**Hand-over after the visit: driverless pallet truck**

The customer runs a dry, heated warehouse and wants an autonomous low-lift pallet truck to take pallets from the packing lines to the racks, in aisles shared with people on foot. We expect to sell 300 a year. It's a mid-priced product.

**Load**
- 1500 kg, centred 600 mm along the forks.
- 800 x 1200 pallets, entered from the short side, with no boards across the way.
- Openings are 100 mm high and 227 mm wide, either side of a 145 mm middle block.
- Raise at 30 mm/s and carry with at least 80 mm under the blocks.

**Driving**
- 2 m/s on the run; entry into pallets may be slow.
- Floor steps to 10 mm, joints to 30 mm, short ramps to 5 %.
- From full speed, laden and on the level, it stops within 2 m.
- It finds its way without wires or marks in the floor. Staff must be able to move it by hand control.

**Room**
- At most 1.9 m long, 1.05 m wide and 2.1 m high.
- Turns within a radius of 1.6 m.
- At most 450 kg empty, for the mezzanine.

**Energy**
- 48 V, four hours' running on a charge. It charges itself when parked.
- One person can change the battery.

**Safety**
- ISO 3691-4. It must see people ahead, and notice whatever its body or fork ends touch.

**Maker:** a vehicle builder with its own cutting, welding, machining and assembly, and the usual outside suppliers for castings, forgings, plastics, rubber, gears, electronics, heat treatment and finishing.

**Design reasoning**

## What the pallet and the floor dictate

The opening is 100 mm high, so the forks stand 85 mm high when lowered. Each is 170 mm wide plus a 7 mm wiring panel, at 550 mm outer span. That leaves about 25 mm to the blocks on both sides. The load wheels and tip sensors have to live inside that height.

The load cases:
- **Laden weight:** 1500 + 388 = 1888 kg.
- **Load wheels:** with the drive wheel 865 mm ahead of the load and 1205 mm ahead of the load wheels, they take 14.7 x 865/1205 = 10.6 kN of payload, or 5.3 kN per fork with the forks down.
- **5 % ramp:** 0.93 kN, plus 0.28 kN of rolling drag at 1.5 %, makes 1.2 kN.

## Choices that set the layout

| Question | Chosen | Alternative | Why it loses |
|---|---|---|---|
| Steering | One driven, steered wheel in the middle | Two fixed wheels driven at different speeds | The truck would turn about the drive axle and drag the load wheels sideways; swivelling ones don't fit in 85 mm |
| Tyre grip when empty | Springs press the drive unit down | Ballast | It uses up the 450 kg limit and doesn't follow a floor step |
| Raising the heel | Hydraulic cylinder | Electric screw | A ball screw needs a holding brake; a check valve holds the cylinder, and its pressure also tells the wheel brake the load |
| Raising the tips | Push rods from a lever shaft in the heel | A cylinder in each fork | Two more cylinders to keep level, with hoses in the forks |
| Traction motor | Upright on the steering axis, fixed to the sprung plate | Turning with the wheel | Its leads would twist through ±180° |

The upright drive also keeps the body short: 1220 mm of fork plus 492 mm of bumper, body and heel.

## Raising both ends together

The cylinder pushes the fork frame up. Links to the chassis turn the lever shaft as it rises, the rods push the rockers, and the tips rise with the heel.

The rocker's wheel arm is 160 mm and its crank stands 32 mm high. Each rod therefore carries 5.3 x 160/32.2 = 26 kN, or 27 kN with the forks' weight. The rod is a 30 x 8 tube, 835 mm between pins. It buckles at π² x 210,000 x 37,900/835² = 113 kN. Its bushes see 27,000/(20 x 25) = 54 MPa and run dry on woven PTFE.

A cylinder dislikes side load, so it stands between two ball seats and is only kept captive. Four rollers, 235 mm apart in height, run in two milled channels and take the tilting moment.

## A drive wheel that keeps its grip

Two 29 N/mm springs, compressed by 31 mm, and about 75 kg of drive unit put 2.5 kN on the tyre. It can drop 16 mm, more than the floor step. A payload sinks the body 4 mm onto polyurethane buffers, and the tyre load then rises to an estimated 6.3 kN. Two sprung casters steady the corners.

| Axis | Needs | Has |
|---|---|---|
| Traction, level | 0.28 kN x 0.115 m = 32 N m | 70 N m rated |
| Traction, ramp | 1.2 kN x 0.115 m = 138 N m | 200 N m peak |
| Steering at rest | 6.3 kN x 0.8 x 21 mm = 106 N m | 245 N m rated |
| Lift | 14.7 kN payload + about 1 kN frame | 18 kN rated; 20.7 kN at 130 bar |

- **Traction:** 2 m/s asks 2660 rpm through 16:1, from a 3000 rpm motor.
- **Steering:** peak torque puts 4.8 kN on the pinion. The reducer's long bearing nose bears 5 kN.
- **Lift:** 2.9 l/min on a 45 mm bore gives 30 mm/s.

## Braking a truck that weighs five times as much when laden

A fixed brake strong enough for the load would lock the tyre of an empty truck. The brake therefore takes its pilot pressure from the lift circuit: 10 N m empty, 21 N m laden. Laden that is 21 x 16/0.115 = 2.9 kN and 1.55 m/s². The gearbox sees 336 N m of its 400 N m limit.

## Noticing people and obstacles

Two floor scanners look out of the skirt's front corners. From 2 m/s down a 5 % ramp, the laden stop grows to 1.9 m of braking and 0.4 m of delay, about 2.3 m. The route therefore slows the truck to 1.5 m/s there, which takes 1.1 + 0.3 = 1.4 m. Since a route can be wrong, the scanners' protective field reaches 2.5 m; one of 2 m would fall 0.3 m short.

A contact strip runs round the base's front and sides. Each fork end is a sprung bumper with 40 mm of travel. Its switch sees a steel vane only while the bumper stands out, so a bumper that is stuck in or lost also stops the truck. The switch lets go within 10 mm. From 0.2 m/s the truck would need 16 mm of delay and 13 mm of braking after that: 39 of the 40 mm on the level, but about 45 mm in all down a 5 % ramp. Forks first, the drive therefore holds it to 0.15 m/s, which takes 10 + 12 + 11 = 33 mm there.

The navigation lidar sits on a post, 1.9 m up.

## Materials and processes at 300 a year

| Pieces | Material | Process | What it asks of the shape |
|---|---|---|---|
| Side walls, decks, drive carrier | S235 plate | Laser | Flat outlines; tenons place the decks |
| Base plate, back wall, heel, cheeks | S355 plate | Laser, weld | Bush seats bored in line after welding |
| Fork channels | S355 | Laser, press brake | 10 mm inside radius |
| Lift head, links | S355, 25.4 mm | Flame cutting | Plain outlines; link eyes reamed |
| Guide channels | S355 flat bar | Sawn, milled after welding | Stock left in the track |
| Push rods | S355 tube | Cut, tapped | Separate threaded eyes, so the tips can be levelled |
| Pins | 42CrMo4 | Turned, hardened, ground | Plain diameters |
| Ring gear, steering pinion | 42CrMo4 | Hobbed; nitrided, induction-hardened | Run-out for the hob |
| Cover, vents, shoulders, console | ABS | Thermoformed, routed | Sloped recesses, even wall |
| Lamp lenses; chin under the head | PC; ABS | Injection moulded | Draft; the chin has inside screw bosses that sheet can't form |
| Wiring panels | Aluminium 6063 | Extruded | Constant section with grooves |
| Cylinder tube, rod | S355, 42CrMo4 | Turned; bore honed, rod ground and chromed | Threaded ends |

**Bought:** motors, wheel gearbox, brake, slewing bearing, wheels, casters, hydraulic pack, battery, drives, controllers, scanners and lidar.

## Leads across moving joints

Motor cables hang from a bar above the drive unit and flex only with its 20 mm of travel. A slack loop crosses the lift and plugs into a box on the heel. From there the tip leads lie in the wiring panels' grooves. The lift hose crosses no moving joint and runs in one wide bow.

## Building and servicing it

1. Weld the chassis, ream the rod seats in one jig, and coat it.
2. Fit casters, scanners, bumper and cylinder.
3. Build the fork frame with its linkage aside, bring it in from behind, then fit the guide channels.
4. Fit electrics, hydraulic pack and the complete drive unit.
5. Mount post and head, then shoulders and console, battery and hatch, and last the front cover.

With the truck jacked up, the drive wheel slides off its pilot and drops out through a notch in the base plate. The 15 kg battery slides out sideways behind a quarter-turn latch.

## Check against the brief

| Target | Verdict |
|---|---|
| 1500 kg at 600 mm | To be tested: lift and rods have reserve, the welded forks need an overload test |
| Pallet openings | Met: 15 mm in height, about 25 mm each side |
| 80 mm under the blocks | Met: the upper switch stops the lift at about 113 mm, leaving 98 mm, or about 94 mm once the payload has sunk the body |
| 30 mm/s lift | To be tested under load: the pump's flow leaves only 1 % over |
| 2 m/s | Met: 2660 of the motor's 3000 rpm |
| 10 mm steps, 30 mm joints | To be tested; steps need a run-up of 0.5 m/s, cover first. Missed from rest: laden, the two load wheels against a step need 2 x 2.65 x 0.88 = 4.7 kN, and the drive gives 1.7 kN at its peak. Stopped against a step, it must back off for a new run-up; a step without room for that, or one to be crossed forks first, needs a ramp of 5 % at most. The buyer must still say where the steps lie |
| 5 % ramp | To be tested: it needs peak torque, so only short ramps |
| Stop in 2 m | To be tested: 1.3 m of braking and about 0.4 m of delay |
| 1.9 x 1.05 x 2.1 m | Met: 1.712 x 0.932 x 1.903 m |
| 1.6 m turning radius | Met: 1.43 m about the load wheels |
| 450 kg | To be checked: 388 kg with one battery module; the further modules, their larger bay, the touch sensing and a scanner for the forks' way must stay within the 62 kg left |
| 48 V, four hours | Missed for steady laden driving: 1.1 kWh allows 276 W on average, and laden cruising alone takes 560 W at the tyre. Before release it needs more than two such 15 kg modules; losses and electronics set the number, and the bay and charging time grow with it |
| Self-charging; battery change by one person | Battery change to be checked: a module weighs 15 kg, but the larger bay must fit the body and let one person slide out each. Self-charging to be tested: side contacts, about 1.4 h per module at 16 A |
| Navigation, hand control | Fitted; to be tested on site |
| Sees people ahead | Cover first, to be tested. Forks first, missed: only two narrow laser beams look ahead, and they just slow the truck. Before release a safety scanner must cover that way too |
| Notices what it touches | Missed for overhanging objects and at the back: the contact strip ends 59 mm above the floor and leaves out the body's back, beside the forks. Before release that back and the body above the strip, with post and head, must sense touch too, and this has to be tested; it uses up spare width |
| ISO 3691-4 | To be tested |
| Mid price | Not costed |

The model doesn't yet include three changes required above: it still has one battery module in the smaller bay, no touch sensing above the contact strip or on the back, and no scanner looking the forks' way.

**Weak spots I accept:**
- Forks first, the truck creeps at 0.15 m/s.
- The 2.5 m protective field may cost stops in narrow aisles.

design.py (build123d, millimetres) builds the pieces and their assembly, and ends with product, the parts list, where each made piece names the folder of its shop programs. Its other words: bodies: what moves as one, the first standing still; joins: how the copies of a body hold; joints: a tree, each at 0 in the pose drawn; stops: copies that meet at the end of a range; loops: pins that close a linkage; couples: gears, screws, belts and cables; rolls: how it runs on the floor; springs: their two ends; order: each copy with the way it comes from, and how far; show: about six seconds of the product at work; along: threaded on before the wire is fixed; carries: the load of its use; yearly: how many are made in a year; spec: the ratings, loads, sizes and flows of such a product; drives: what moves each axis; tools: tool points with their payload; unit: two parts of one bought reducer or screw; harnesses: wires and cables with their ends, holds and runs, cut to length. Part 1 of 6:

FILE: design.py
"""Autonomous low-lift pallet truck, 1500 kg. The cover faces -y, the forks point to +y, and y = 0 is the back of the body."""

from functools import cache
from math import asin, atan2, cos, degrees, exp, hypot, pi, radians, sin, sqrt, tan, acos

from build123d import *


# Stock sheet and plate
T2, T3, T5, T6, T8, T10, T13, T16, T19, T25 = 1.9, 3.04, 4.76, 6.35, 7.94, 9.53, 12.7, 15.88, 19.05, 25.4
CLEAR = {3: 3.4, 4: 4.5, 5: 5.5, 6: 6.6, 8: 9, 10: 11, 12: 13.5}
TENON_PLAY = 0.2
PITCH = {3: 0.5, 4: 0.7, 5: 0.8, 6: 1, 8: 1.25, 10: 1.5, 12: 1.75, 16: 2, 20: 2.5}
CLINCH_HOLE = {5: 6.4, 6: 8.75}
BUTTON_HOLE = 22.3  # IEC 60947-5-1
SIDES = (1, -1)

# Overall
LENGTH, WIDTH = 1712, 932
NOSE_Y = -432
BUMPER_SWEEP_R, BUMPER_CORNER_R, BUMPER_CORNER_X, BUMPER_DEPTH, BUMPER_END_Y = 1400, 165, 286, 18, -30
RAIL_T, RAIL_SCREW_Z, RAIL_SCREWS, RAIL_SCREW_END = 3, 49, 9, 25

# Body
BODY_HALF, SIDE_DEPTH = 430, 221
INNER_X = BODY_HALF - T6
BASE_Z = 42
BASE_TOP = BASE_Z + T16
SKIRT_Y, SKIRT_FOLD_X, SKIRT_CORNER, SKIRT_CORNER_R, SKIRT_TOP = -383, 128, (414, -322), 95, 238
SLOT_X, SLOT_TOP = 165, 131
SCANNER_AT = (358, -292)

# Front cover: the plan of each flank, from the crease to the side wall
COVER_WALL, COVER_WASHER_T = 3.5, 1.6
COVER_Y, COVER_R, COVER_BOTTOM, SEAM_Z = -397, 1100, 240, 977
FLANK_LOW = (225, [(300, -359), (365, -335), (405, -294), (423, -253), (430, -212)])
FLANK_HIGH = (285, [(325, -339), (365, -311), (402, -270), (432, -212)])
# A flute outside each crease is deepest at the seam, and runs out down the cover and up over the shoulder
FLUTE_DEPTH, FLUTE_W, FLUTE_ZS = 4, 20, (620, 1188)
NOTCH_HALF, NOTCH_TOP, NAME_PLATE_GAP = 183, 283, 3
COVER_SCREW_X, COVER_SIDE_SCREWS = 205, [(-233.5, 310), (-233.6, 645), (-233.65, 915)]
VENT_WALL, VENT_BOND, VENT_SINK = 2.2, 0.15, 2
VENT_AT, VENT_W, VENT_H, VENT_BACK_Y = (303, 430), 142, 356, -312  # the panel behind the field
VENT_FIELD = [(240, 260), (366, 260), (360, 600), (263, 600)]
VENT_GRILLE = [(272, 370), (340, 370), (340, 562), (291, 562)]
VENT_PORT = [(276, 297), (336, 297), (336, 347), (276, 347)]
VENT_SLOT, VENT_PITCH, VENT_SLOTS, VENT_Z, VENT_X, VENT_LONG, VENT_SHORT = 5.5, 10.5, 17, 382, 330, 46, 28
RAMP, RIM_R, DRAFT = 35, 5, 1  # slope of the sides of the covers' recesses, the radius of their rims, and draft

# Shoulders: x, front y, top z, height of the upright, reach of the knuckle, start of the flat
SHOULDER_ROWS = [(165, -385, 1195, 120, 112, 212), (235, -371, 1195, 126, 100, 196), (292, -355, 1192, 135, 84, 172), (350, -323, 1184, 143, 62, 138),
                 (390, -286, 1173, 152, 38, 102), (415, -248, 1161, 160, 20, 72), (434, -207, 1146, 162, 10, 52)]
HOOD_BACK_Y = -7
LENS_TILT, LENS_WALL, LENS_LAP, LENS_BOND = 42, 2, 7, 0.2
LENS_AT = (355, -265, 1105)
LENS_OUTLINE = [(-24, -112), (36, -84), (32, 112), (-6, 116)]
EYE_AT, EYE_SEAT_D, EYE_HOLE, EYE_WASHER_T = (275, -50, 1189), 31, 32, 3
SHOULDER_STOP_AT, SHOULDER_STOP_TILT, SHOULDER_HOLE = (361, -50, 1178), 13, 22.5
FOOT_X, FOOT_W, FOOT_RISE, FOOT_PAD, FOOT_LEAN, FOOT_BOND, FOOT_SCREW = 240, 20, 30, 24, 12, 0.45, (0, 14)

# Console: sections fan out about an axis along x; angle above level, radius at the middle, half width of the crown
CONSOLE_AXIS = (20, 950)
CONSOLE_ROWS = [(0, 419, 168), (6, 418, 167), (12, 414, 165), (18, 403, 162), (24, 391, 159), (30, 383, 157), (36, 379, 156), (42, 378, 156),
                (48, 376, 157), (54, 368, 159), (60, 352, 161), (66, 335, 164), (72, 322, 167), (78, 313, 170), (84, 307, 173), (90, 305, 176)]
CONSOLE_HALF, CONSOLE_FLARE, CONSOLE_BOTTOM, SEAM_GAP = 186, 7, 967, 0.75
PANEL_SLOPE, PANEL_AT, PANEL_W, PANEL_H = 49, (0, -286, 1137), 252, 254
SCREEN_V, SCREEN_W, SCREEN_H = 58, 186, 116
CONSOLE_SCREW_AT = (118, -50, 1245)

# Post and head
POST_W, POST_D, POST_WALL, POST_Y, POST_TOP = 150, 80, 4, -48, 1762
HEAD_W = 176
HEAD_PROFILE = [(-278, POST_TOP), (-312, 1802), (-248, 1866), (-30, 1866), (-4, 1840), (-4, POST_TOP)]
LIDAR_AT, LIDAR_TILT = (0, -280, 1834), 45
HEAD_LAMP_AT = (-56, 1834)
CHIN_BOTTOM = 1657
BUZZER_Z, SPEAKER_Z, AERIAL_Z, HOLDER_Z = 1581, 1342, 1440, 1517
AERIAL_YS, AERIAL_STAND, AERIAL_STAY_Z = (-64, -30), 37, 1520
PENDANT_SOCKET_AT = (-45, 1700)
# The hand control's coiled cord is parked close behind the post between two clips, 18 mm short of the load's face, and pulls out to 1.9 m
COIL_TOP, COIL_R, COIL_PITCH, COIL_TURNS, COIL_LEAD_IN = 1560, 19, 8, 13, 42
CORD_CLIP_ZS = (COIL_TOP + COIL_LEAD_IN + 12, COIL_TOP - COIL_PITCH * COIL_TURNS - COIL_LEAD_IN - 12)

# Forks
FORK_L, FORK_W, FORK_H, FORK_TOP, FORK_SPAN, LIFT = 1220, 170, 75, 85, 550, 120
FORK_X = (FORK_SPAN - FORK_W) / 2
TIP_Y = NOSE_Y + LENGTH
HEEL_Y = TIP_Y - FORK_L
FORK_R, TOE_Y, FORK_WINDOW_W = 10, 1200, 84
# The tip's bumper runs back into the fork. Its switch lets go within 10 mm; the laden truck, at 0.15 m/s down a 5 % ramp and with 80 ms of delay, stands 23 mm later.
TOE_TRAVEL, TOE_R, TOE_LOW, TOE_H, TOE_AXIS_Z = 40, 76.5, 29, 40, 44
WHEEL_GUARD_Y, TOE_WALL_Y = 1099, 1155  # the closed chamber for the tip's plugs lies between them
CHAMBER_YS = (WHEEL_GUARD_Y + T6, TOE_WALL_Y - T10)
CHAMBER_Y = sum(CHAMBER_YS) / 2
FORK_LOW = FORK_TOP - FORK_H
HEEL_FACE = HEEL_Y - T8
DUCT_T, DUCT_GROOVE, DUCT_L, DUCT_CABLE_Z, DUCT_SCREW_Z = 7, 5.4, 1100, 57.5, 46.5
DUCT_SCREW_YS = [HEEL_Y + DUCT_L / 2 + 225 * k for k in range(-2, 3)]
TOE_LEAD_D, TOE_LEAD_Z = 22, 55.5
PALLET_SENSOR_AT, JUNCTION_AT, JUNCTION_SIZE = (-55, 118), (-74, 350), (50, 60, 24)

# Lift linkage, as (y, z) with the forks down
LEVER_AT, LEVER_ARM, LUG_AT, ROCKER_AT, ROCKER_ARM = (18, 90), (-159, 60), (-146, 82), (840, 28), (160, 12)
LEVER_CRANK_R, LEVER_CRANK_ANGLE, ROCKER_CRANK_R, ROCKER_CRANK_ANGLE = 41.7, 230, 35, 113
LEVER_SHAFT_D, LEVER_HUB_D, LEVER_HUB_L, LEVER_PIN_X = 30, 42, 133.6, 45
ROCKER_TUBE_D, ROCKER_TUBE_L, ROCKER_PIN_D, ROCKER_WEB_R, ROCKER_WEB_ANGLE = 32, 156, 20, 46, 15
PIN_D, PIN_BUSH_D, JAW, EYE_W, EYE_BUSH_L, LINK_BUSH_L, EYE_REACH = 20, 22, 26.4, 25.4, 25, 20, 68
LEVER_BUSH_D, BOGIE_PIN_D, BOGIE_BUSH_D = 34, 16, 18
LOAD_WHEEL_D, LOAD_WHEEL_W, LOAD_HUB_D, BOGIE_PITCH, BOGIE_GAP = 80, 70, 62, 104, 74
ARM_X = BOGIE_GAP / 2 + T10 + 0.5
BOGIE_W, BOGIE_RANGE, BOGIE_STOP_D, BOGIE_STOP_L = 40, (-10, 60), 8, 18

# Lift cylinder and guides
RAM_Y, RAM_SEAT_Z, RAM_BORE, RAM_D, RAM_ROD_D = 5, 380, 45, 60, 32
RAM_FOOT, RAM_PLUG, PISTON_L, GLAND_T, RAM_PORT_Z, SEAT_WASHER_T = 30, 32, 24, 10, 17, 4
RAM_TUBE_L = 2 * RAM_PLUG + PISTON_L + LIFT
# The cylinder stands between two DIN 6319 ball seats and is only kept captive, so that the rollers take all side load
BASE_BALL_H, ROD_BALL_H, RAM_END_PLAY, RAM_SCREW_L, RAM_SCREW_HEAD = 10.5, 9, 2, 40, 11
SEAT_Z, RAM_SPIGOT = RAM_SEAT_Z - BASE_BALL_H - T25, BASE_BALL_H + T25 + RAM_END_PLAY
RAM_TOP = RAM_SEAT_Z + RAM_FOOT + RAM_TUBE_L + GLAND_T + 8
LIFT_HEAD_Z = RAM_TOP + ROD_BALL_H
SPINE_W, SPINE_D, SPINE_WALL, SPINE_Z = 100, 40, 6, 260
SPINE_Y = -T6 - SPINE_D
CHEEK_TOP, ROLLER_Y, ROLLER_ZS, ROLLER_D = 430, 30, (160, 395), 47
GUIDE_X, GUIDE_Z, GUIDE_L, GUIDE_W, GUIDE_D, GUIDE_TRACK = 279, 110, 450, 60, 30, ROLLER_D + 0.2
GUIDE_SCREWS = [(GUIDE_X + GUIDE_D + 16, GUIDE_Z + 13 + 65 * k) for k in range(7)]
LIFT_SWITCHES = [(FORK_SPAN / 2 - 8, CHEEK_TOP + 9), (FORK_SPAN / 2 - 8, CHEEK_TOP + LIFT - 7)]

# Drive unit, about the steering axis
DRIVE_Y = -205
WHEEL_D, WHEEL_W, HUB_D, HUB_PCD, HUB_WEB = 230, 85, 190, 72, (-30, -16)
PLATE_TOP, PLATE_T, PLATE_L, PLATE_W, PLATE_SHIFT = 337.5, 15, 370, 310, -20
PLATE_BOLTS = [(PLATE_SHIFT + i * 167.5, j * 137.5) for i in (-1, 0, 1) for j in (-1, 0, 1) if i or j]
MOTOR_TOP, UNIT_TOP, SERVO_L = 481, 529, 97
SLEW_D, SLEW_RECESS, REDUCER_NOSE, REDUCER_SHAFT_D = 228, 2, 28, 18
MODULE, RING_TEETH, PINION_TEETH, BACKLASH, RING_Z, RING_T = 2, 123, 20, 0.1, 279, 19
STEER_AT, ENCODER_AT, ZERO_AT = (-132, -55), (-132, 55), (0, -78)
SLEW_OUTER_PCD, SLEW_INNER_PCD, GEARBOX_PCD, MOTOR_PCD, REDUCER_PCD, SERVO_PCD, ENCODER_PCD = 205, 136, 212, 145, 72, 70, 56

# Decks, casters and suspension
BULKHEAD_X, BULKHEAD_Y, CASTER_DECK_Z, SPRING_DECK_Z, TOP_PLATE_Z, BOW_Z = 222, -250, 135, 280, 1110, 956
SPRING_DECK_TOP, TOP_PLATE_TOP, BOW_TOP = SPRING_DECK_Z + T19, TOP_PLATE_Z + T10, BOW_Z + T13 / 2
CASTER_AT, CASTER_D, CASTER_TRAIL, CASTER_HOLES = (325, -128), 100, 35, (80, 60)
CASTER_DROOP, CASTER_BUMP, CASTER_BARREL_D, CASTER_SPRING_Z, CASTER_SPRING_L = 6, 14, 56, 176, 80
SPRING_X, SPRING_WIRE, SPRING_D, SPRING_FITTED, SPRING_FREE, SPRING_COILS = 255, 8, 70, 114, 145, 6
# Empty, the springs and the unit's weight put 2.5 kN on the tyre. The casters are sprung too, so a payload or a hard stop sinks the body onto the
# drive unit's buffers: at 1500 kg the tyre carries 6.3 kN, and the empty truck tips only about the tyre, at 1.7 kN of braking against the brake's 1.4 kN when empty.
SPRING_DROOP, SPRING_BUMP, BUFFER_T, CAP_SPIGOT = 16, 4, 6, 20
# Each guide rod is drawn into a 90 degree seat over a reamed hole. After welding, one jig bridges both decks and guides the tools from above, so the rods stand parallel.
ROD_HOLE, ROD_SEAT_D, COLLAR_D, COLLAR_T = 22, 40, 48, 7
CARRIER_TOP = PLATE_TOP + T16
SLEEVE_D, SLEEVE_FLANGE_D, SLEEVE_FLANGE_T, SLEEVE_PCD, EAR_R, EAR_T = 50, 84, 10, 67, 45, 15.4
SLEEVE_Z = PLATE_TOP + EAR_T
SPRING_Z = SLEEVE_Z + SLEEVE_FLANGE_T

# Battery bay and electrics
BAY_Y, BAY_Z, BAY_H = -121, 580, 244
HATCH_Y, HATCH_W = -116, 156  # the battery passes the hinge's knuckle with 8 mm to spare
BATTERY_W, BATTERY_H, BATTERY_RIB = 142, 222, 14  # upside down it rides on its coding rib, and meets the hatch stop
TRAY_X, DOCK_X, BATTERY_X, BATTERY_L, BATTERY_GAP, BATTERY_PAD_T = -12, 34, 85, 310, 4, 6
LATCH_AT, CHARGE_AT, SOCKET_AT, PACK_AT = (-172, 720), (-100, 462), (-24, 355), (-295, -85)
RACK_STAND = 45
RACK_Y = -T6 - RACK_STAND - T5
RACK_SCREWS = [(-376, 704), (-376, 1056), (376, 1056), (376, 844), (-100, 704)]
# Units on the controller plate, and the charge relay on the wall below it: middle (x, z), and width, height, depth
RACK = {"Controller": ((290, 925), (160, 124, 52)), "Traction drive": ((-75, 860), (140, 160, 56)), "Steering drive": ((-208, 870), (96, 140, 40)),
        "Converter": ((-90, 1028), (130, 60, 34)), "Fuse holder": ((-40, 738), (96, 36, 24)), "Contactor": ((-170, 738), (84, 60, 62)),
        "Distribution block": ((-305, 756), (130, 84, 36)), "Safety controller": ((-262, 1028), (170, 66, 45)), "Charge relay": ((-135, 590), (130, 70, 34))}
ON_RACK = [name for name in RACK if name != "Charge relay"]
UNIT_Y = {name: RACK_Y if name in ON_RACK else -T6 for name in RACK}
# Their sockets, from the unit's middle: x, z, kind of plug; or x, z, ways and pitch of a screw terminal
PORTS = {"Controller": {"inputs": (-45, 40, "Micro-Fit 2x7"), "outputs": (-45, -15, "Micro-Fit 2x6"), "lidar net": (5, 42, "RJ45"), "screen net": (5, 10, "RJ45"),
                        "radio 1": (32, 45, "SMA"), "radio 2": (54, 45, "SMA")},
         "Traction drive": {"traction in": (-38, -10, 2, 14), "traction out": (30, -30, 4, 12), "traction back": (-12, -50, "Micro-Fit 2x4"), "traction control": (-25, 55, "Micro-Fit 2x3"),
                            "brake out": (4, -66, 2, 5)},
         "Steering drive": {"steering in": (-20, 22, 2, 8), "steering out": (18, -50, 4, 7), "steering back": (-20, -50, "Micro-Fit 2x4"), "steering control": (-5, 52, "Micro-Fit 2x3")},
         "Safety controller": {"safety inputs": (45, 14, "Micro-Fit 2x10"), "safety outputs": (45, -14, "Micro-Fit 2x6")},
         "Converter": {"converter in": (-5, -10, 2, 6), "converter out": (34, 5, "Micro-Fit 2x2")},
         "Fuse holder": {"fuse in": (22, 0, 1, 16), "fuse out": (-22, 0, 1, 16)},
         "Contactor": {"contactor in": (18, -12, 1, 16), "contactor out": (-18, -12, 1, 16), "coil": (14, 18, 4, 6)},
         "Distribution block": {"block plus": (40, -26, 1, 16), "block minus": (12, -26, 1, 16), "traction feed": (34, 22, 2, 14), "steering feed": (0, 26, 2, 8), "pump feed": (-30, 10, 2, 10)},
         "Charge relay": {"from contacts": (-34, 12, 2, 10), "from socket": (0, -14, 2, 10), "to battery": (34, 12, 2, 10), "charge coil": (0, 18, "Micro-Fit 2x2")}}
SOCKETS = {"RJ45": (14, 13.5), "SMA": (8.5, 8.5), **{f"Micro-Fit 2x{n}": (3 * n + 1.4, 7.4) for n in range(2, 11)}}
PORT_H, BAR_STAND, BAR_Z, BAR_XS = 5, 125, 700, (-358, 8)
BAR_Y = RACK_Y - BAR_STAND - T3
BAR_TIES = {"traction": -50, "brake": -82, "traction back": -160, "sensors": -115, "steering": -200, "steering back": -240, "pump": -300, "left": -336}
BOARD_AT, BOARD_W, BOARD_H, BOARD_T, BOARD_STAND = (102, 945), 190, 150, 1.6, 10
LAMP_BOARD_W, LAMP_BOARD_L, LAMP_SCREW_PITCH, LAMP_STAND, LAMP_AT = 30, 140, 100, 6, (342, -226, 1070)


# ---------------------------------------------------------------- Sketching aids

LOW = (Align.CENTER, Align.CENTER, Align.MIN)
UP, DOWN, LEFT, RIGHT, FORE, AFT = (0, 0, 1), (0, 0, -1), (-1, 0, 0), (1, 0, 0), (0, -1, 0), (0, 1, 0)


def polar(r, angle, about=(0, 0)):
    return about[0] + r * cos(radians(angle)), about[1] + r * sin(radians(angle))


def ring_of(pcd, count, start=0, about=(0, 0)):
    return [polar(pcd / 2, start + 360 * k / count, about) for k in range(count)]


def corners(w, h, about=(0, 0)):
    return [(about[0] + i * w / 2, about[1] + j * h / 2) for i in SIDES for j in SIDES]


def mirrored(half):
    """The points of one half, then those of the other in reverse."""
    return [*half, *[(-x, y) for x, y in reversed(half) if x]]


def facing(at, way, x_dir=None):
    """A place whose z points along way."""
    way, x_dir = Vector(way).normalized(), Vector(x_dir or (AFT if abs(Vector(way).X) > 0.999 else RIGHT))
    return Plane(at, x_dir=x_dir - way * x_dir.dot(way), z_dir=way).location


def outline(points, radius=0, mode=Mode.ADD):
    """A polygon, with rounded corners if a radius is given."""
    turn = sum(a[0] * b[1] - b[0] * a[1] for a, b in zip(points, [*points[1:], points[0]]))
    face = Face(Wire.make_polygon(points if turn > 0 else points[::-1]))
    return add(face.fillet_2d(radius, face.vertices()) if radius else face, mode=mode)


def holes(d, points):
    with Locations(*points):
        Circle(d / 2, mode=Mode.SUBTRACT)


def window(w, h, radius, *points):
    with Locations(*points):
        RectangleRounded(w, h, radius, mode=Mode.SUBTRACT)


def turned(profile, mode=Mode.ADD):
    """Revolves (diameter, z) points about z."""
    with BuildSketch(Plane.XZ) as section:
        outline([(d / 2, z) for d, z in profile])
    revolve(section.sketch, Axis.Z, mode=mode)


def block(xs, ys, zs, radius=0, mode=Mode.ADD):
    """A block between limits, its upright edges rounded."""
    with BuildSketch(Plane.XY.offset(zs[0])) as plan:
        outline([(xs[0], ys[0]), (xs[1], ys[0]), (xs[1], ys[1]), (xs[0], ys[1])], radius)
    extrude(plan.sketch, zs[1] - zs[0], mode=mode)


def boss(d, zs, *points, mode=Mode.ADD):
    with Locations(*[(x, y, min(zs)) for x, y in points or [(0, 0)]]):
        Cylinder(d / 2, abs(zs[1] - zs[0]), align=LOW, mode=mode)


def bore(d, zs, *points):
    boss(d, zs, *points, mode=Mode.SUBTRACT)


def peg(d, length, way, *starts, mode=Mode.ADD):
    with Locations(*[facing(at, way) for at in starts]):
        Cylinder(d / 2, length, align=LOW, mode=mode)


def drill(d, depth, way, *starts):
    peg(d, depth, way, *starts, mode=Mode.SUBTRACT)


def hexagon(across, zs, mode=Mode.ADD):
    with BuildSketch(Plane.XY.offset(zs[0])) as plan:
        RegularPolygon(across / 2, 6, major_radius=False)
    extrude(plan.sketch, zs[1] - zs[0], mode=mode)


def folded(points, t, radii, plane=Plane.XY):
    """The section of a bent sheet. The points are its outside and turn left; radii are inside radii."""
    radii = radii if isinstance(radii, list) else [radii] * (len(points) - 2)
    spots = [Vector(*p) for p in points]
    ways = [(b - a).normalized() for a, b in zip(spots, spots[1:])]
    lefts = [Vector(-w.Y, w.X) for w in ways]
    edges = [Edge.make_line(spots[k], spots[k] + lefts[k] * t) for k in (0, -1)]
    for inset in (0, t):
        last = spots[0] + lefts[0] * inset
        for k, r in enumerate(radii):
            middle = (lefts[k] + lefts[k + 1]).normalized()
            centre = spots[k + 1] + middle * ((r + t) / middle.dot(lefts[k]))
            arc = [centre - way * (r + t - inset) for way in (lefts[k], middle, lefts[k + 1])]
            edges += [Edge.make_line(last, arc[0]), Edge.make_three_point_arc(*arc)]
            last = arc[2]
        edges.append(Edge.make_line(last, spots[-1] + lefts[-1] * inset))
    face = Face(Wire.combine(edges)[0])
    return plane * (face if face.normal_at().Z > 0 else -face)


def tapped(d, depth, way, *starts):
    """Blind threads, with the core hole going on past them."""
    drill(d, depth, way, *starts)
    drill(round(d - PITCH[d] + 0.01, 1), depth + 3 * PITCH[d], way, *starts)


def web(*circles):
    """A lever's outline: (middle, radius) circles, each joined to the first by its two tangents."""
    (a, ra), faces = circles[0], [Face(Wire.make_circle(r, Plane((*at, 0)))) for at, r in circles]
    for b, rb in circles[1:]:
        heading, spread = degrees(atan2(b[1] - a[1], b[0] - a[0])), degrees(acos((ra - rb) / hypot(b[0] - a[0], b[1] - a[1])))
        outline([polar(ra, heading - spread, a), polar(rb, heading - spread, b), polar(rb, heading + spread, b), polar(ra, heading + spread, a)])
    add(faces)


def tube_profile(outer, inner, length, lead=0.5):
    return [(inner + 2 * lead, 0), (outer - 2 * lead, 0), (outer, lead), (outer, length - lead), (outer - 2 * lead, length), (inner + 2 * lead, length), (inner, length - lead), (inner, lead)]


def gear_face(teeth):
    """Involute spur teeth, 20 degrees, the first tooth on +x."""
    pitch_r = MODULE * teeth / 2
    base_r, root_r, tip_r = pitch_r * cos(radians(20)), pitch_r - 1.25 * MODULE, pitch_r + MODULE
    involute = lambda r: tan(acos(base_r / r)) - acos(base_r / r)
    half = lambda r: degrees((pi * MODULE / 2 - BACKLASH) / (2 * pitch_r) + involute(pitch_r) - involute(max(r, base_r)))
    foot_r, step, edges = root_r + 0.3 * MODULE, 360 / teeth, []
    flare = half(foot_r) + degrees(0.25 * MODULE / root_r)
    for k in range(teeth):
        at = lambda r, off: Vector(*polar(r, k * step + off))
        for s in SIDES:
            radii = [foot_r + (tip_r - foot_r) * i / 5 for i in range(6)]
            edges.append(Edge.make_spline([at(root_r, s * flare), *[at(r, s * half(r)) for r in radii]]))
        edges += [Edge.make_three_point_arc(at(tip_r, -half(tip_r)), at(tip_r, 0), at(tip_r, half(tip_r))), Edge.make_line(at(root_r, flare), at(root_r, step - flare))]
    face = Face(Wire(edges))
    return face if face.normal_at().Z > 0 else -face


# ---------------------------------------------------------------- Covers

PANEL_PLANE = Plane(Pos(PANEL_AT) * Rot(PANEL_SLOPE, 0, 0))
LENS_PLANE = Plane(Pos(LENS_AT) * Rot(90 - LENS_TILT, 0, 0))
STOP_PLANE = Plane(Pos(SHOULDER_STOP_AT) * Rot(0, SHOULDER_STOP_TILT, 0))
SEAM_PLANE = Plane((CONSOLE_HALF, COVER_Y, 0), x_dir=(*polar(1, 90 - CONSOLE_FLARE), 0), z_dir=(*polar(1, -CONSOLE_FLARE), 0))
LEFT_SEAM_PLANE = Plane(SEAM_PLANE.location.mirror(Plane.YZ))


def seam_x(y):
    """The line between console and shoulder, seen from above."""
    return CONSOLE_HALF + (y - COVER_Y) * tan(radians(CONSOLE_FLARE))


def recess(plane, points, radius, height, inset):
    """The room of a recess with a flat floor; round if it has no points. With inset, as the back of the wall has it."""
    with BuildPart() as room:
        for rise in (0, height + inset):
            with BuildSketch(plane.offset(rise - inset)):
                grow = inset * tan(radians(RAMP / 2)) + rise / tan(radians(RAMP))
                if points:
                    outline(points, radius)
                    if grow:
                        offset(amount=grow)
                else:
                    Circle(radius + grow)
        loft(ruled=True)
    return room.part


def flute(beyond, z):
    """The flute's depth so far beyond the crease."""
    share, run = max(beyond, 0) / FLUTE_W, (z - SEAM_Z) / (FLUTE_ZS[z > SEAM_Z] - SEAM_Z)
    return FLUTE_DEPTH * (share * exp(1 - share) * max(1 - run ** 2, 0)) ** 2


def flank_spots(flank, inset):
    crease_x, points = flank
    angle = degrees(asin(crease_x / COVER_R)) - 90
    centre = (0, COVER_Y + COVER_R)
    skin = Edge.make_spline([Vector(*p) for p in (polar(COVER_R, angle, centre), *points)])
    return [Vector(polar(COVER_R - inset, angle, centre)), *[skin @ (k / 10) + (skin % (k / 10)).rotate(Axis.Z, 90) * inset for k in range(1, 11)]]


def cover_plan(rise, inset, fluted=False):
    """The cover's section at this share of its height."""
    z = COVER_BOTTOM - 10 + (SEAM_Z - COVER_BOTTOM + 20) * rise
    spots = [low + (high - low) * rise for low, high in zip(flank_spots(FLANK_LOW, inset), flank_spots(FLANK_HIGH, inset))]
    if fluted:
        spots[1:-1] = [p + (b - a).normalized().rotate(Axis.Z, 90) * flute(p.X - spots[0].X, z) for a, p, b in zip(spots, spots[1:], spots[2:])]
        spots[0] -= Vector(polar(inset * flute(FLUTE_W, z) / FLUTE_W, degrees(asin(spots[0].X / COVER_R))))  # the wall is mitred at the crease
    with BuildSketch(Plane.XY.offset(z)) as plan:
        with BuildLine():
            side = add(Edge.make_spline(spots, parameters=list(range(11))))
            mirror(side, Plane.YZ)
            ThreePointArc((-spots[0].X, spots[0].Y), (0, COVER_Y + inset), spots[0])
            Polyline(spots[-1], (spots[-1].X, -200 + inset), (-spots[-1].X, -200 + inset), (-spots[-1].X, spots[-1].Y))
        make_face()
    return plan.sketch.face().outer_wire()


@cache
def cover_loft(inset):
    return Solid.make_loft([cover_plan(rise, inset) for rise in (0, 1)], ruled=True)


@cache
def cover_form(inset):
    return Solid.make_loft([cover_plan(k / 10, inset, fluted=True) for k in range(11)])


@cache
def cover_screw_places():
    """On the cover's outside, z outward: three down each side, then the two at the top."""
    rays = [((0, y, z), (s, 0, 0)) for s in SIDES for y, z in COVER_SIDE_SCREWS] + [((s * COVER_SCREW_X, -300, BOW_Z), FORE) for s in SIDES]
    hits = [max(cover_loft(0).find_intersection_points(Axis(*ray)), key=lambda hit: hit[0].dot(Vector(ray[1]))) for ray in rays]
    return [Plane(at, x_dir=Vector(UP).cross(way), z_dir=way).location for at, way in hits]


def vent_slots():
    lengths = [VENT_LONG + (VENT_SHORT - VENT_LONG) * k / (VENT_SLOTS - 1) for k in range(VENT_SLOTS)]
    with BuildSketch() as slots:
        for k, length in enumerate(lengths):
            with Locations((VENT_X - length / 2, VENT_Z + k * VENT_PITCH)):
                SlotOverall(length, VENT_SLOT)
        with Locations((306, 322)), GridLocations(VENT_PITCH, 0, 3, 1):
            SlotOverall(32, VENT_SLOT, rotation=90)
    return slots.sketch


def rounded(shapes, radius, grow=0):
    with BuildSketch() as shape:
        for points in shapes:
            outline(points, radius)
        if grow:
            offset(amount=grow)
    return shape.sketch


def cover_cutouts():
    """What is routed out of the front cover, seen from the front."""
    with BuildSketch() as cuts:
        add(rounded([VENT_FIELD, [(-x, z) for x, z in VENT_FIELD]], 20))
        with Locations((0, NOTCH_TOP - 60)):
            RectangleRounded(2 * NOTCH_HALF, 120, 8)
        with Locations((0, CONSOLE_BOTTOM + 19)):
            RectangleRounded(2 * CONSOLE_HALF + 10, 40, 3.5)
    return cuts.sketch


def vent_field(points, inset):
    """The ramped room of a sunk field, square to the panel."""
    x, z = (sum(v) / len(points) for v in zip(*points))
    at, out = min(cover_loft(COVER_WALL + VENT_BOND).find_intersection_points(Axis((x, NOSE_Y, z), AFT)), key=lambda hit: hit[0].Y)
    plane = Plane(at, x_dir=Vector(UP).cross(out), z_dir=out)
    flat = [((px - x) / plane.x_dir.X, pz - z) for px, pz in points]
    with BuildPart() as room:
        loft([plane.offset(rise - inset) * rounded([flat], 11, inset * tan(radians(RAMP / 2)) + (rise + VENT_SINK) / tan(radians(RAMP))) for rise in (-8, 4)], ruled=True)
    return room.part


@cache
def vent_form(inset):
    """What lies behind a vent panel's face, with its two sunk fields; with inset, behind its back."""
    depth = COVER_WALL + VENT_BOND + inset
    with BuildPart() as form:
        add(cover_loft(depth))
        with BuildPart(mode=Mode.SUBTRACT):
            add([vent_field(points, inset) for points in (VENT_GRILLE, VENT_PORT)])
            add(cover_loft(depth + VENT_SINK), mode=Mode.SUBTRACT)
    return form.part


@cache
def make_right_vent():
    with BuildPart() as vent:
        with BuildSketch(Plane.XZ.offset(-VENT_BACK_Y)):
            with Locations(VENT_AT):
                Rectangle(VENT_W, VENT_H)
            add(vent_slots(), mode=Mode.SUBTRACT)
        extrude(amount=200)
        add(vent_form(0), mode=Mode.INTERSECT)
        add(vent_form(VENT_WALL), mode=Mode.SUBTRACT)
    return vent.part


def make_left_vent():
    with BuildPart() as vent:
        mirror(make_right_vent(), Plane.YZ)
    return vent.part


def make_front_cover():
    with BuildPart() as cover:
        add(cover_form(0))
        block((-WIDTH, WIDTH), (NOSE_Y, -SIDE_DEPTH - 1), (COVER_BOTTOM, SEAM_Z - 1), mode=Mode.INTERSECT)
        add(cover_form(COVER_WALL), mode=Mode.SUBTRACT)
        extrude(Plane.XZ * cover_cutouts(), -NOSE_Y, mode=Mode.SUBTRACT)
        with Locations(*cover_screw_places()):
            Cylinder(CLEAR[6] / 2, 12, mode=Mode.SUBTRACT)
    return cover.part


@cache
def shoulder_loft():
    """The shoulder's surface without its flute, lofted through its rows."""
    sections = [Edge.make_bezier((x, y - 2, SEAM_Z - 17), (x, y + 8, SEAM_Z + upright), (x, y + knuckle, z), (x, y + flat, z), (x, 15, z))
                for x, y, z, upright, knuckle, flat in SHOULDER_ROWS]
    face = Shell.make_loft([Wire([s]) for s in sections]).face()
    return face if face.normal_at().Z > 0 else -face


@cache
def shoulder_face(inset):
    """The shoulder's surface, or one that lies inset below it."""
    skin = shoulder_face(0) if inset else shoulder_loft()
    sunk = lambda p, out: p - out * (inset or flute(p.X - FLANK_HIGH[0] + 2, p.Z))
    grid = [[sunk(skin.position_at(i / 20, j / 48), skin.normal_at(i / 20, j / 48)) for j in range(49)] for i in range(21)]
    face = Face.make_surface_from_array_of_points(grid, tol=0.02, max_deg=5)
    return face if face.normal_at().Z > 0 else -face


def under_shoulder(inset):
    return Solid.extrude(shoulder_face(inset), (0, 330, -330))


@cache
def shoulder_form(inset):
    with BuildPart() as form:
        add(under_shoulder(inset))
        for room in (recess(Plane(EYE_AT), None, 20, 8, inset), recess(STOP_PLANE, None, 29, 6, inset)):
            add(room, mode=Mode.SUBTRACT)
            fillet(form.edges(Select.NEW), RIM_R - inset)
    return form.part


def lens_outline(grow=0):
    return rounded([LENS_OUTLINE], 10, grow)


@cache
def shoulder_shell():
    with BuildPart() as shoulder:
        add(shoulder_form(0))
        block((0, INNER_X - 0.5), (NOSE_Y, HOOD_BACK_Y), (SEAM_Z + 1, POST_TOP), mode=Mode.INTERSECT)
        split(bisect_by=SEAM_PLANE.offset(SEAM_GAP))
        add(shoulder_form(COVER_WALL), mode=Mode.SUBTRACT)
        extrude(LENS_PLANE.offset(40) * lens_outline(-LENS_LAP), -120, mode=Mode.SUBTRACT)
    return shoulder.part


@cache
def make_right_shoulder():
    with BuildPart() as shoulder:
        add(shoulder_shell())
        for place, d in ((EYE_AT, EYE_HOLE), (STOP_PLANE, SHOULDER_HOLE)):
            with Locations(place):
                Cylinder(d / 2, 20, mode=Mode.SUBTRACT)
    return shoulder.part


def make_left_shoulder():
    with BuildPart() as shoulder:
        mirror(make_right_shoulder(), Plane.YZ)
    return shoulder.part


@cache
def make_right_lens():
    with BuildPart() as lens:
        extrude(LENS_PLANE * lens_outline(), 80, both=True)
        add(under_shoulder(-LENS_WALL - LENS_BOND), mode=Mode.INTERSECT)
        add(under_shoulder(-LENS_BOND), mode=Mode.SUBTRACT)
    return lens.part


def make_left_lens():
    with BuildPart() as lens:
        mirror(make_right_lens(), Plane.YZ)
    return lens.part


def console_section(k, inset):
    """A crown, two rounded ridges, and two wings that fall to the shoulders."""
    angle, radius, crown = CONSOLE_ROWS[k]
    before, after = CONSOLE_ROWS[max(k - 1, 0)], CONSOLE_ROWS[min(k + 1, len(CONSOLE_ROWS) - 1)]
    lean = (after[1] - before[1]) / (radius * radians(after[0] - before[0]))
    out, hub = Vector(0, *polar(1, 180 - angle)), Vector(0, *CONSOLE_AXIS)
    edge_x = seam_x(hub.Y + out.Y * (radius - 30))
    ray = Axis((edge_x, *CONSOLE_AXIS), (0, *polar(1, 180 - min(max(angle, 2), 88))))
    seam = Vector(edge_x, (shoulder_loft().find_intersection_points(ray)[0][0] - ray.position).length + 1)
    ridge = Vector(crown, radius - crown ** 2 / (2 * COVER_R))
    fall = (seam - ridge).normalized()
    drop, rim = inset * hypot(1, lean), 270 + inset
    slope, camber = fall.Y / fall.X, -crown / COVER_R
    shift = (inset * sqrt(1 + lean ** 2 + slope ** 2) - drop) / min(slope - camber, -0.2)
    ridge += Vector(shift, shift * camber - drop)
    flank = [ridge - Vector(1, camber) * 12, ridge, ridge + fall * 12, ridge + fall * ((edge_x + 12 - ridge.X) / fall.X)]
    with BuildSketch(Plane(hub, x_dir=RIGHT, z_dir=Vector(RIGHT).cross(out))) as section:
        with BuildLine():
            Bezier(*flank[:3])
            Polyline(flank[2], flank[3], (rim, flank[3].Y - 0.2 * (rim - flank[3].X)), (rim, 12 - inset))
            mirror(about=Plane.YZ)
            ThreePointArc(flank[0], (0, radius - drop), (-flank[0].X, flank[0].Y))
            Line((rim, 12 - inset), (-rim, 12 - inset))
        make_face()
    return section.sketch


@cache
def console_form(inset):
    with BuildPart() as form:
        loft([console_section(k, inset) for k in range(len(CONSOLE_ROWS))])
        w, h = PANEL_W / 2 + 1, PANEL_H / 2 + 1
        x, y, z = CONSOLE_SCREW_AT
        for room in (recess(PANEL_PLANE, mirrored([(w, -h), (w, h)]), 15, 28, inset), *[recess(Plane((s * x, y, z)), None, 9, 9, inset) for s in SIDES]):
            add(room, mode=Mode.SUBTRACT)
            chamfer(form.edges(Select.NEW), 1.8 if inset else 2.4)
    return form.part


PANEL_SCREWS = corners(PANEL_W - 18, PANEL_H - 30)
PANEL_WINDOW = (PANEL_W - 38, PANEL_H - 24, 8)


def console_plan():
    """The room between the two seams."""
    with BuildPart() as room:
        with BuildSketch(Plane.XY.offset(800)):
            outline(mirrored([(seam_x(y) - SEAM_GAP, y) for y in (NOSE_Y, 100)]))
        extrude(amount=500)
    return room.part


def post_notch():
    return rounded([mirrored([(POST_W / 2 + 1, POST_Y - POST_D / 2 - 1.5), (POST_W / 2 + 3, 30)])], 9)


@cache
def console_shell():
    with BuildPart() as console:
        add(console_plan())
        block((-WIDTH, WIDTH), (NOSE_Y, HOOD_BACK_Y), (CONSOLE_BOTTOM, POST_TOP), mode=Mode.INTERSECT)
        add(console_form(0), mode=Mode.INTERSECT)
        add(console_form(COVER_WALL), mode=Mode.SUBTRACT)
        extrude(Plane.XY.offset(1200) * post_notch(), 100, mode=Mode.SUBTRACT)
        with BuildSketch(PANEL_PLANE.offset(1)):
            RectangleRounded(*PANEL_WINDOW)
        extrude(amount=-10, mode=Mode.SUBTRACT)
    return console.part


def make_console():
    with BuildPart() as console:
        add(console_shell())
        bore(CLEAR[6], (1230, 1260), *mirrored([CONSOLE_SCREW_AT[:2]]))
        with Locations(*[PANEL_PLANE * Pos(at) for at in PANEL_SCREWS]):
            Cylinder(CLEAR[5] / 2, 20, mode=Mode.SUBTRACT)
    return console.part


# ---------------------------------------------------------------- Chassis

def base_edge(inset, end_y):
    """The line round the base, from the left rear corner round the front to the right one."""
    angle = degrees(asin(BUMPER_CORNER_X / (BUMPER_SWEEP_R - BUMPER_CORNER_R))) - 90
    centre = polar(BUMPER_SWEEP_R - BUMPER_CORNER_R, angle, (0, NOSE_Y + BUMPER_SWEEP_R))
    run = (WIDTH / 2 - centre[0], BUMPER_END_Y - centre[1])
    splay = degrees(atan2(run[1], run[0]) - acos(BUMPER_CORNER_R / hypot(*run)))
    right = [polar(BUMPER_CORNER_R - inset, a, centre) for a in (angle, (angle + splay) / 2, splay)]
    right.append((right[2][0] - (end_y - right[2][1]) * tan(radians(splay)), end_y))
    left = [(-x, y) for x, y in reversed(right)]
    return Wire([Edge.make_line(*left[:2]), Edge.make_three_point_arc(*left[1:]), Edge.make_three_point_arc(left[3], (0, NOSE_Y + inset), right[0]),
                 Edge.make_three_point_arc(*right[:3]), Edge.make_line(*right[2:])])


SCANNER_PLACES = [Pos(s * SCANNER_AT[0], SCANNER_AT[1], BASE_TOP) * Rot(0, 0, s * 33) for s in SIDES]
SCANNER_SCREWS = [tuple((place * Pos(s * 22, 0)).position)[:2] for place in SCANNER_PLACES for s in SIDES]
SCANNER_LEAD = tuple((SCANNER_PLACES[0] * Pos(0, 36)).position)[:2]


BUMPER_LEAD, BUMPER_LEAD_Z = (100, -362), 34
# Tenons that set the plates for welding, as middle and width along x
WALL_TENON, DECK_TENON, TOP_TENON, LUG_TENON_W, TENON_DEPTH = (345, 50), (382, 36), (200, 40), 30, 12


def tenon(at, ys):
    outline([(at[0] + i * at[1] / 2, y) for i, y in ((-1, ys[0]), (1, ys[0]), (1, ys[1]), (-1, ys[1]))])


def mortises(w, h, points):
    with Locations(*points):
        Rectangle(w + TENON_PLAY, h + TENON_PLAY, mode=Mode.SUBTRACT)


@cache
def rail_screw_places():
    """On the base plate's edge, z outward."""
    path = base_edge(BUMPER_DEPTH, BUMPER_END_Y)
    shares = [(RAIL_SCREW_END + (path.length - 2 * RAIL_SCREW_END) * k / (RAIL_SCREWS - 1)) / path.length for k in range(RAIL_SCREWS)]
    return [facing(path @ f + Vector(0, 0, RAIL_SCREW_Z), (path % f).cross(Vector(UP)), UP) for f in shares]


def make_base_plate():
    edge = base_edge(BUMPER_DEPTH, 0)
    with BuildPart() as plate:
        with BuildSketch():
            add(Face(Wire([*edge.edges(), Edge.make_line(edge @ 1, edge @ 0)])))
            window(FORK_SPAN + 6, 60, 8, (0, 0))  # room for the heel
            holes(284, [(0, DRIVE_Y)])  # wheel wells
            holes(186, [(s * CASTER_AT[0], CASTER_AT[1]) for s in SIDES])
            window(124, WHEEL_D + 8, 8, (-62, DRIVE_Y))  # the wheel slides off its pilot and drops out here
            mortises(JAW + 2 * T10, LUG_TENON_W, mirrored([(FORK_X, LUG_AT[0])]))
            mortises(WALL_TENON[1], 2 * T6, mirrored([(WALL_TENON[0], 0)]))
            holes(CLEAR[5], SCANNER_SCREWS)
            holes(20, [BUMPER_LEAD])
        extrude(amount=T16)
        for plane in map(Plane, rail_screw_places()):
            tapped(4, 11.5, tuple(-plane.z_dir), tuple(plane.offset(0.5).origin - Vector(0, 0, BASE_Z)))
    return plate.part


def hood_edge(plane):
    """Where the shoulder's surface meets a wall."""
    return shoulder_loft().intersect(Face.make_rect(4000, 4000, plane)).edges()[0]


def make_back_wall():
    edge = hood_edge(Plane.XZ.offset(T6))
    brow = sorted((p.X, p.Z) for p in edge.positions([k / 12 for k in range(13)]) if 240 < p.X < INNER_X)
    with BuildPart() as wall:
        with BuildSketch():
            with BuildLine():
                Polyline((0, SPINE_Z - 4), (FORK_SPAN / 2 + 3, SPINE_Z - 4), (FORK_SPAN / 2 + 3, BASE_TOP), (INNER_X, BASE_TOP), (INNER_X, 1154))
                Spline((INNER_X, 1154), *brow[-2::-2], (233, 1195))
                Line((233, 1195), (172, 1241))
                RadiusArc((172, 1241), (0, 1254.5), -COVER_R)
                mirror(about=Plane.YZ)
            make_face()
            for s in SIDES:
                tenon((s * WALL_TENON[0], WALL_TENON[1]), (BASE_TOP - TENON_DEPTH, BASE_TOP))
            for (x, w), z, t in ((DECK_TENON, CASTER_DECK_Z, T13), (DECK_TENON, SPRING_DECK_Z, T19), (TOP_TENON, TOP_PLATE_Z, T10)):
                mortises(w, t, mirrored([(x, z + t / 2)]))
            low, high = SEAT_Z - 46, RAM_TOP + RAM_SCREW_L + RAM_SCREW_HEAD + LIFT + 28  # a finger's room over the raised head and its screw
            window(SPINE_W - 2 * SPINE_WALL, high - low, 10, (0, (low + high) / 2))  # cylinder well
            holes(CLEAR[8], mirrored(GUIDE_SCREWS))
            holes(4, [*unit_screws("Charge relay"), SADDLE_SCREW])
            holes(12, LIFT_SWITCHES)
            holes(6, RACK_SCREWS)
            holes(20, [FORK_LEAD_HOLE])
        extrude(amount=T6)
    return wall.part


FORK_LEAD_HOLE, SADDLE_AT, SADDLE_EAR = (80, 395), (80, 325), 16
SADDLE_SCREW = (SADDLE_AT[0] - SADDLE_EAR, SADDLE_AT[1])
HINGE_Y, HINGE_L = HATCH_Y + HATCH_W / 2 - 0.75, 180
HINGE_ZS = [BAY_Z + BAY_H / 2 + k * 70 for k in (-1, 0, 1)]
CHARGE_SCREWS = [(CHARGE_AT[0] + s * 62, CHARGE_AT[1]) for s in SIDES]
SOCKET_SCREWS = [(SOCKET_AT[0], SOCKET_AT[1] + s * 29) for s in SIDES]


def side_wall_outline():
    edge = hood_edge(Plane.YZ.offset(BODY_HALF - 3))
    brow = sorted((p.Y, p.Z) for p in edge.positions([k / 16 for k in range(17)]) if p.Z > SEAM_Z + 50 and p.Y < -20)
    with BuildSketch() as wall:
        with BuildLine():
            Polyline((0, brow[-1][1]), (0, BASE_TOP), (-SIDE_DEPTH, BASE_TOP), (-SIDE_DEPTH, SEAM_Z))
            Spline((-SIDE_DEPTH, SEAM_Z), *brow, (0, brow[-1][1]), tangents=[(0, 1), (1, 0)])
        make_face()
    return wall.sketch


def make_right_wall():
    with BuildPart() as wall:
        with BuildSketch():
            add(side_wall_outline())
            window(HATCH_W, BAY_H, 2, (HATCH_Y, BAY_Z + BAY_H / 2))  # its sill is level with the tray
            holes(22, [SOCKET_AT])
            holes(4, [(HINGE_Y + 13, z) for z in HINGE_ZS] + SOCKET_SCREWS)
        extrude(amount=T6)
    return wall.part


def make_left_wall():
    with BuildPart() as wall:
        with BuildSketch():
            add(side_wall_outline())
            window(34, 54, 8, CHARGE_AT)
            holes(6, CHARGE_SCREWS)
        extrude(amount=T6)
    return wall.part


def make_spine():
    """Channel behind the cylinder well"""
    with BuildPart() as spine:
        block((-SPINE_W / 2, SPINE_W / 2), (0, SPINE_D), (0, TOP_PLATE_Z - SPINE_Z))
        block((SPINE_WALL - SPINE_W / 2, SPINE_W / 2 - SPINE_WALL), (SPINE_WALL, SPINE_D), (0, TOP_PLATE_Z), mode=Mode.SUBTRACT)
        drill(22, SPINE_WALL, AFT, (0, 0, RAM_SEAT_Z + RAM_PORT_Z - SPINE_Z))
        drill(6, SPINE_WALL, AFT, *[(x, 0, z - SPINE_Z) for x, z in TRAY_BACK_SCREWS])
    return spine.part


def make_cylinder_seat():
    half = SPINE_W / 2 - SPINE_WALL - 0.1
    with BuildPart() as seat:
        with BuildSketch():
            outline(mirrored([(half, SPINE_Y + SPINE_WALL - RAM_Y), (half, 12), (22, 33)]))
            holes(21, [(0, 0)])
        extrude(amount=T25)
    return seat.part


SKIRT_LINE = mirrored([(-BODY_HALF + 1, -SIDE_DEPTH - 0.45), (-SKIRT_CORNER[0], SKIRT_CORNER[1]), (-SKIRT_FOLD_X, SKIRT_Y)])
SKIRT_RADII = [SKIRT_CORNER_R, 4, 4, SKIRT_CORNER_R]


def make_skirt():
    with BuildPart() as skirt:
        extrude(folded(SKIRT_LINE, T3, SKIRT_RADII, Plane.XY.offset(BASE_TOP)), NOTCH_TOP + 9 - BASE_TOP)
        facet = Vector(SKIRT_CORNER[0] - SKIRT_FOLD_X, SKIRT_CORNER[1] - SKIRT_Y).normalized()
        for x, zs in ((SLOT_X, (0, SLOT_TOP)), (NOTCH_HALF + 12, (SKIRT_TOP, SEAM_Z))):
            start = Vector(SKIRT_FOLD_X, SKIRT_Y, zs[0]) + facet * ((x - SKIRT_FOLD_X) / facet.X)
            cut = Plane(start, x_dir=facet) * Pos(0, -20) * Solid.make_box(400, 200, zs[1] - zs[0])
            add([cut, cut.mirror(Plane.YZ)], mode=Mode.SUBTRACT)
    return skirt.part


def make_name_plate():
    """Lies on the skirt, in the front cover's notch."""
    half, bend = NOTCH_HALF - NAME_PLATE_GAP, atan2(SKIRT_CORNER[1] - SKIRT_Y, SKIRT_CORNER[0] - SKIRT_FOLD_X)
    fold = SKIRT_FOLD_X + T2 * tan(bend / 2)
    line = mirrored([(-half, SKIRT_Y - T2 + (half - fold) * tan(bend)), (-fold, SKIRT_Y - T2)])
    with BuildPart() as plate:
        extrude(folded(line, T2, 3, Plane.XY.offset(COVER_BOTTOM)), NOTCH_TOP - NAME_PLATE_GAP - COVER_BOTTOM)
    return plate.part


SLOT_WALL = (Vector(SLOT_X - 2, -372.3), Vector(INNER_X, -186))


def make_slot_wall():
    with BuildPart() as wall:
        block((0, (SLOT_WALL[1] - SLOT_WALL[0]).length), (0, CASTER_DECK_Z - BASE_TOP), (0, T3))
    return wall.part


def make_bulkhead():
    with BuildPart() as wall:
        with BuildSketch():
            outline([(BULKHEAD_Y, BASE_TOP), (-30, BASE_TOP), (-30, SPINE_Z - 4), (-T6, SPINE_Z - 4), (-T6, SPRING_DECK_Z), (BULKHEAD_Y, SPRING_DECK_Z)])
        extrude(amount=T6)
    return wall.part

def make_caster_deck():
    x = BULKHEAD_X + T6
    with BuildPart() as deck:
        with BuildSketch() as plan:
            outline([(x, -30), (FORK_SPAN / 2 + 3, -30), (FORK_SPAN / 2 + 3, -T6), (INNER_X, -T6), (INNER_X, -400), (SLOT_X - 8, -400), (SLOT_X - 8, -362), (x, -312)])
            add(folded(SKIRT_LINE, T3, SKIRT_RADII), mode=Mode.SUBTRACT)
            add(plan.faces().sort_by(SortBy.AREA)[-1], mode=Mode.REPLACE)
            tenon(DECK_TENON, (-T6, 0))
            holes(CASTER_BARREL_D + 1, [CASTER_AT])
            holes(8, corners(*CASTER_HOLES, CASTER_AT))
            holes(20, [SCANNER_LEAD])
        extrude(amount=T13)
    return deck.part


PACK_SCREWS = corners(104, 104)


def make_spring_deck():
    with BuildPart() as deck:
        with BuildSketch():
            outline([(BULKHEAD_X - 6, -T6), (INNER_X, -T6), (INNER_X, -SIDE_DEPTH + 6), (300, BULKHEAD_Y), (BULKHEAD_X - 6, BULKHEAD_Y)])
            tenon(DECK_TENON, (-T6, 0))
        extrude(amount=T19)
        with Locations((SPRING_X, DRIVE_Y, T19)):
            CounterSinkHole(ROD_HOLE / 2, ROD_SEAT_D / 2, T19, 90)
    return deck.part


def make_pump_deck():
    """The left spring deck, which carries the power pack too."""
    with BuildPart() as deck:
        mirror(make_spring_deck(), Plane.YZ)
        bore(8, (0, T19), *[(PACK_AT[0] + x, PACK_AT[1] + y) for x, y in PACK_SCREWS])
    return deck.part


def make_link_lug():
    rise = LUG_AT[1] - BASE_TOP
    with BuildPart() as lug:
        with BuildSketch():
            web(((0, -rise), 28), ((0, 0), 20))
            split(bisect_by=Plane.XZ.offset(rise), keep=Keep.BOTTOM)
            tenon((0, LUG_TENON_W), (-rise - TENON_DEPTH, -rise))
            holes(PIN_D + 0.2, [(0, 0)])
        extrude(amount=T10)
    return lug.part


POST_SCREWS = corners(196, 56, (0, POST_Y - 6))
LAMP_BRACKET_SCREWS = [(LAMP_AT[0], y) for y in (-113, -95)]


def make_top_plate():
    with BuildPart() as plate:
        with BuildSketch():
            outline(mirrored([(INNER_X, -T6), (INNER_X, -125)]))
            for s in SIDES:
                tenon((s * TOP_TENON[0], TOP_TENON[1]), (-T6, 0))
            window(120, 62, 14, (0, POST_Y - 3))
            holes(50, mirrored([(SHOULDER_STOP_AT[0] - 14, SHOULDER_STOP_AT[1])]))
            holes(8, POST_SCREWS)
            holes(6, mirrored([(CONSOLE_SCREW_AT[0], CONSOLE_SCREW_AT[1])]))
            holes(16, mirrored([EYE_AT[:2]]))
            holes(4, mirrored(LAMP_BRACKET_SCREWS))
        extrude(amount=T10)
    return plate.part


EYE_BOSS_L = round(EYE_AT[2] - TOP_PLATE_TOP, 2)  # its neck passes through the shoulder, so that steel lies under the eye bolt's whole collar
EYE_BOSS = [(0, -6), (14.7, -6), (15.7, -5.5), (15.7, 0), (38, 0), (38, EYE_BOSS_L - COVER_WALL), (EYE_SEAT_D, EYE_BOSS_L - COVER_WALL), (EYE_SEAT_D, EYE_BOSS_L - 0.5),
            (EYE_SEAT_D - 1, EYE_BOSS_L), (0, EYE_BOSS_L)]


def make_eye_boss():
    with BuildPart() as eye_boss:
        turned(EYE_BOSS)
        tapped(12, 24, DOWN, (0, 0, EYE_BOSS_L))
    return eye_boss.part


def make_stop_bracket():
    """Under a shoulder's stop button: takes the blow"""
    seat = STOP_PLANE.offset(-COVER_WALL)
    knee, tip = seat.from_local_coords((34, 0)), seat.from_local_coords((-12, 0))
    with BuildPart() as bracket:
        extrude(folded([(knee.X, TOP_PLATE_TOP), (knee.X, knee.Z), (tip.X, tip.Z)], T3, 4, Plane.XZ.offset(-knee.Y)), 28, both=True)
        with BuildSketch(seat):
            SlotCenterPoint((-10, 0), (0, 0), 34)
        extrude(amount=-T3, mode=Mode.SUBTRACT)
    return bracket.part


@cache
def shoulder_foot_places():
    """On the bow, y inward, with the pad against the shoulder's inside."""
    inward, rise = polar(FOOT_PAD / 2, 90 - FOOT_LEAN, (-FOOT_BOND, FOOT_RISE))
    at, normal = shoulder_face(COVER_WALL).find_intersection_points(Axis((FOOT_X, 0, BOW_TOP + rise), FORE))[0]
    return [Pos(s * at.X, at.Y, BOW_TOP) * Rot(0, 0, s * degrees(atan2(abs(normal.X), abs(normal.Y)))) * Pos(0, -inward) for s in SIDES]


def make_shoulder_foot():
    """Bonded into a shoulder's front end, and screwed to the bow from below"""
    with BuildPart() as foot:
        extrude(folded([polar(FOOT_PAD, 90 - FOOT_LEAN, (0, FOOT_RISE)), (0, FOOT_RISE), (0, 0), (24, 0)], T2, 2, Plane.YZ), FOOT_W / 2, both=True)
        bore(CLINCH_HOLE[5], (0, T2), FOOT_SCREW)
    return foot.part
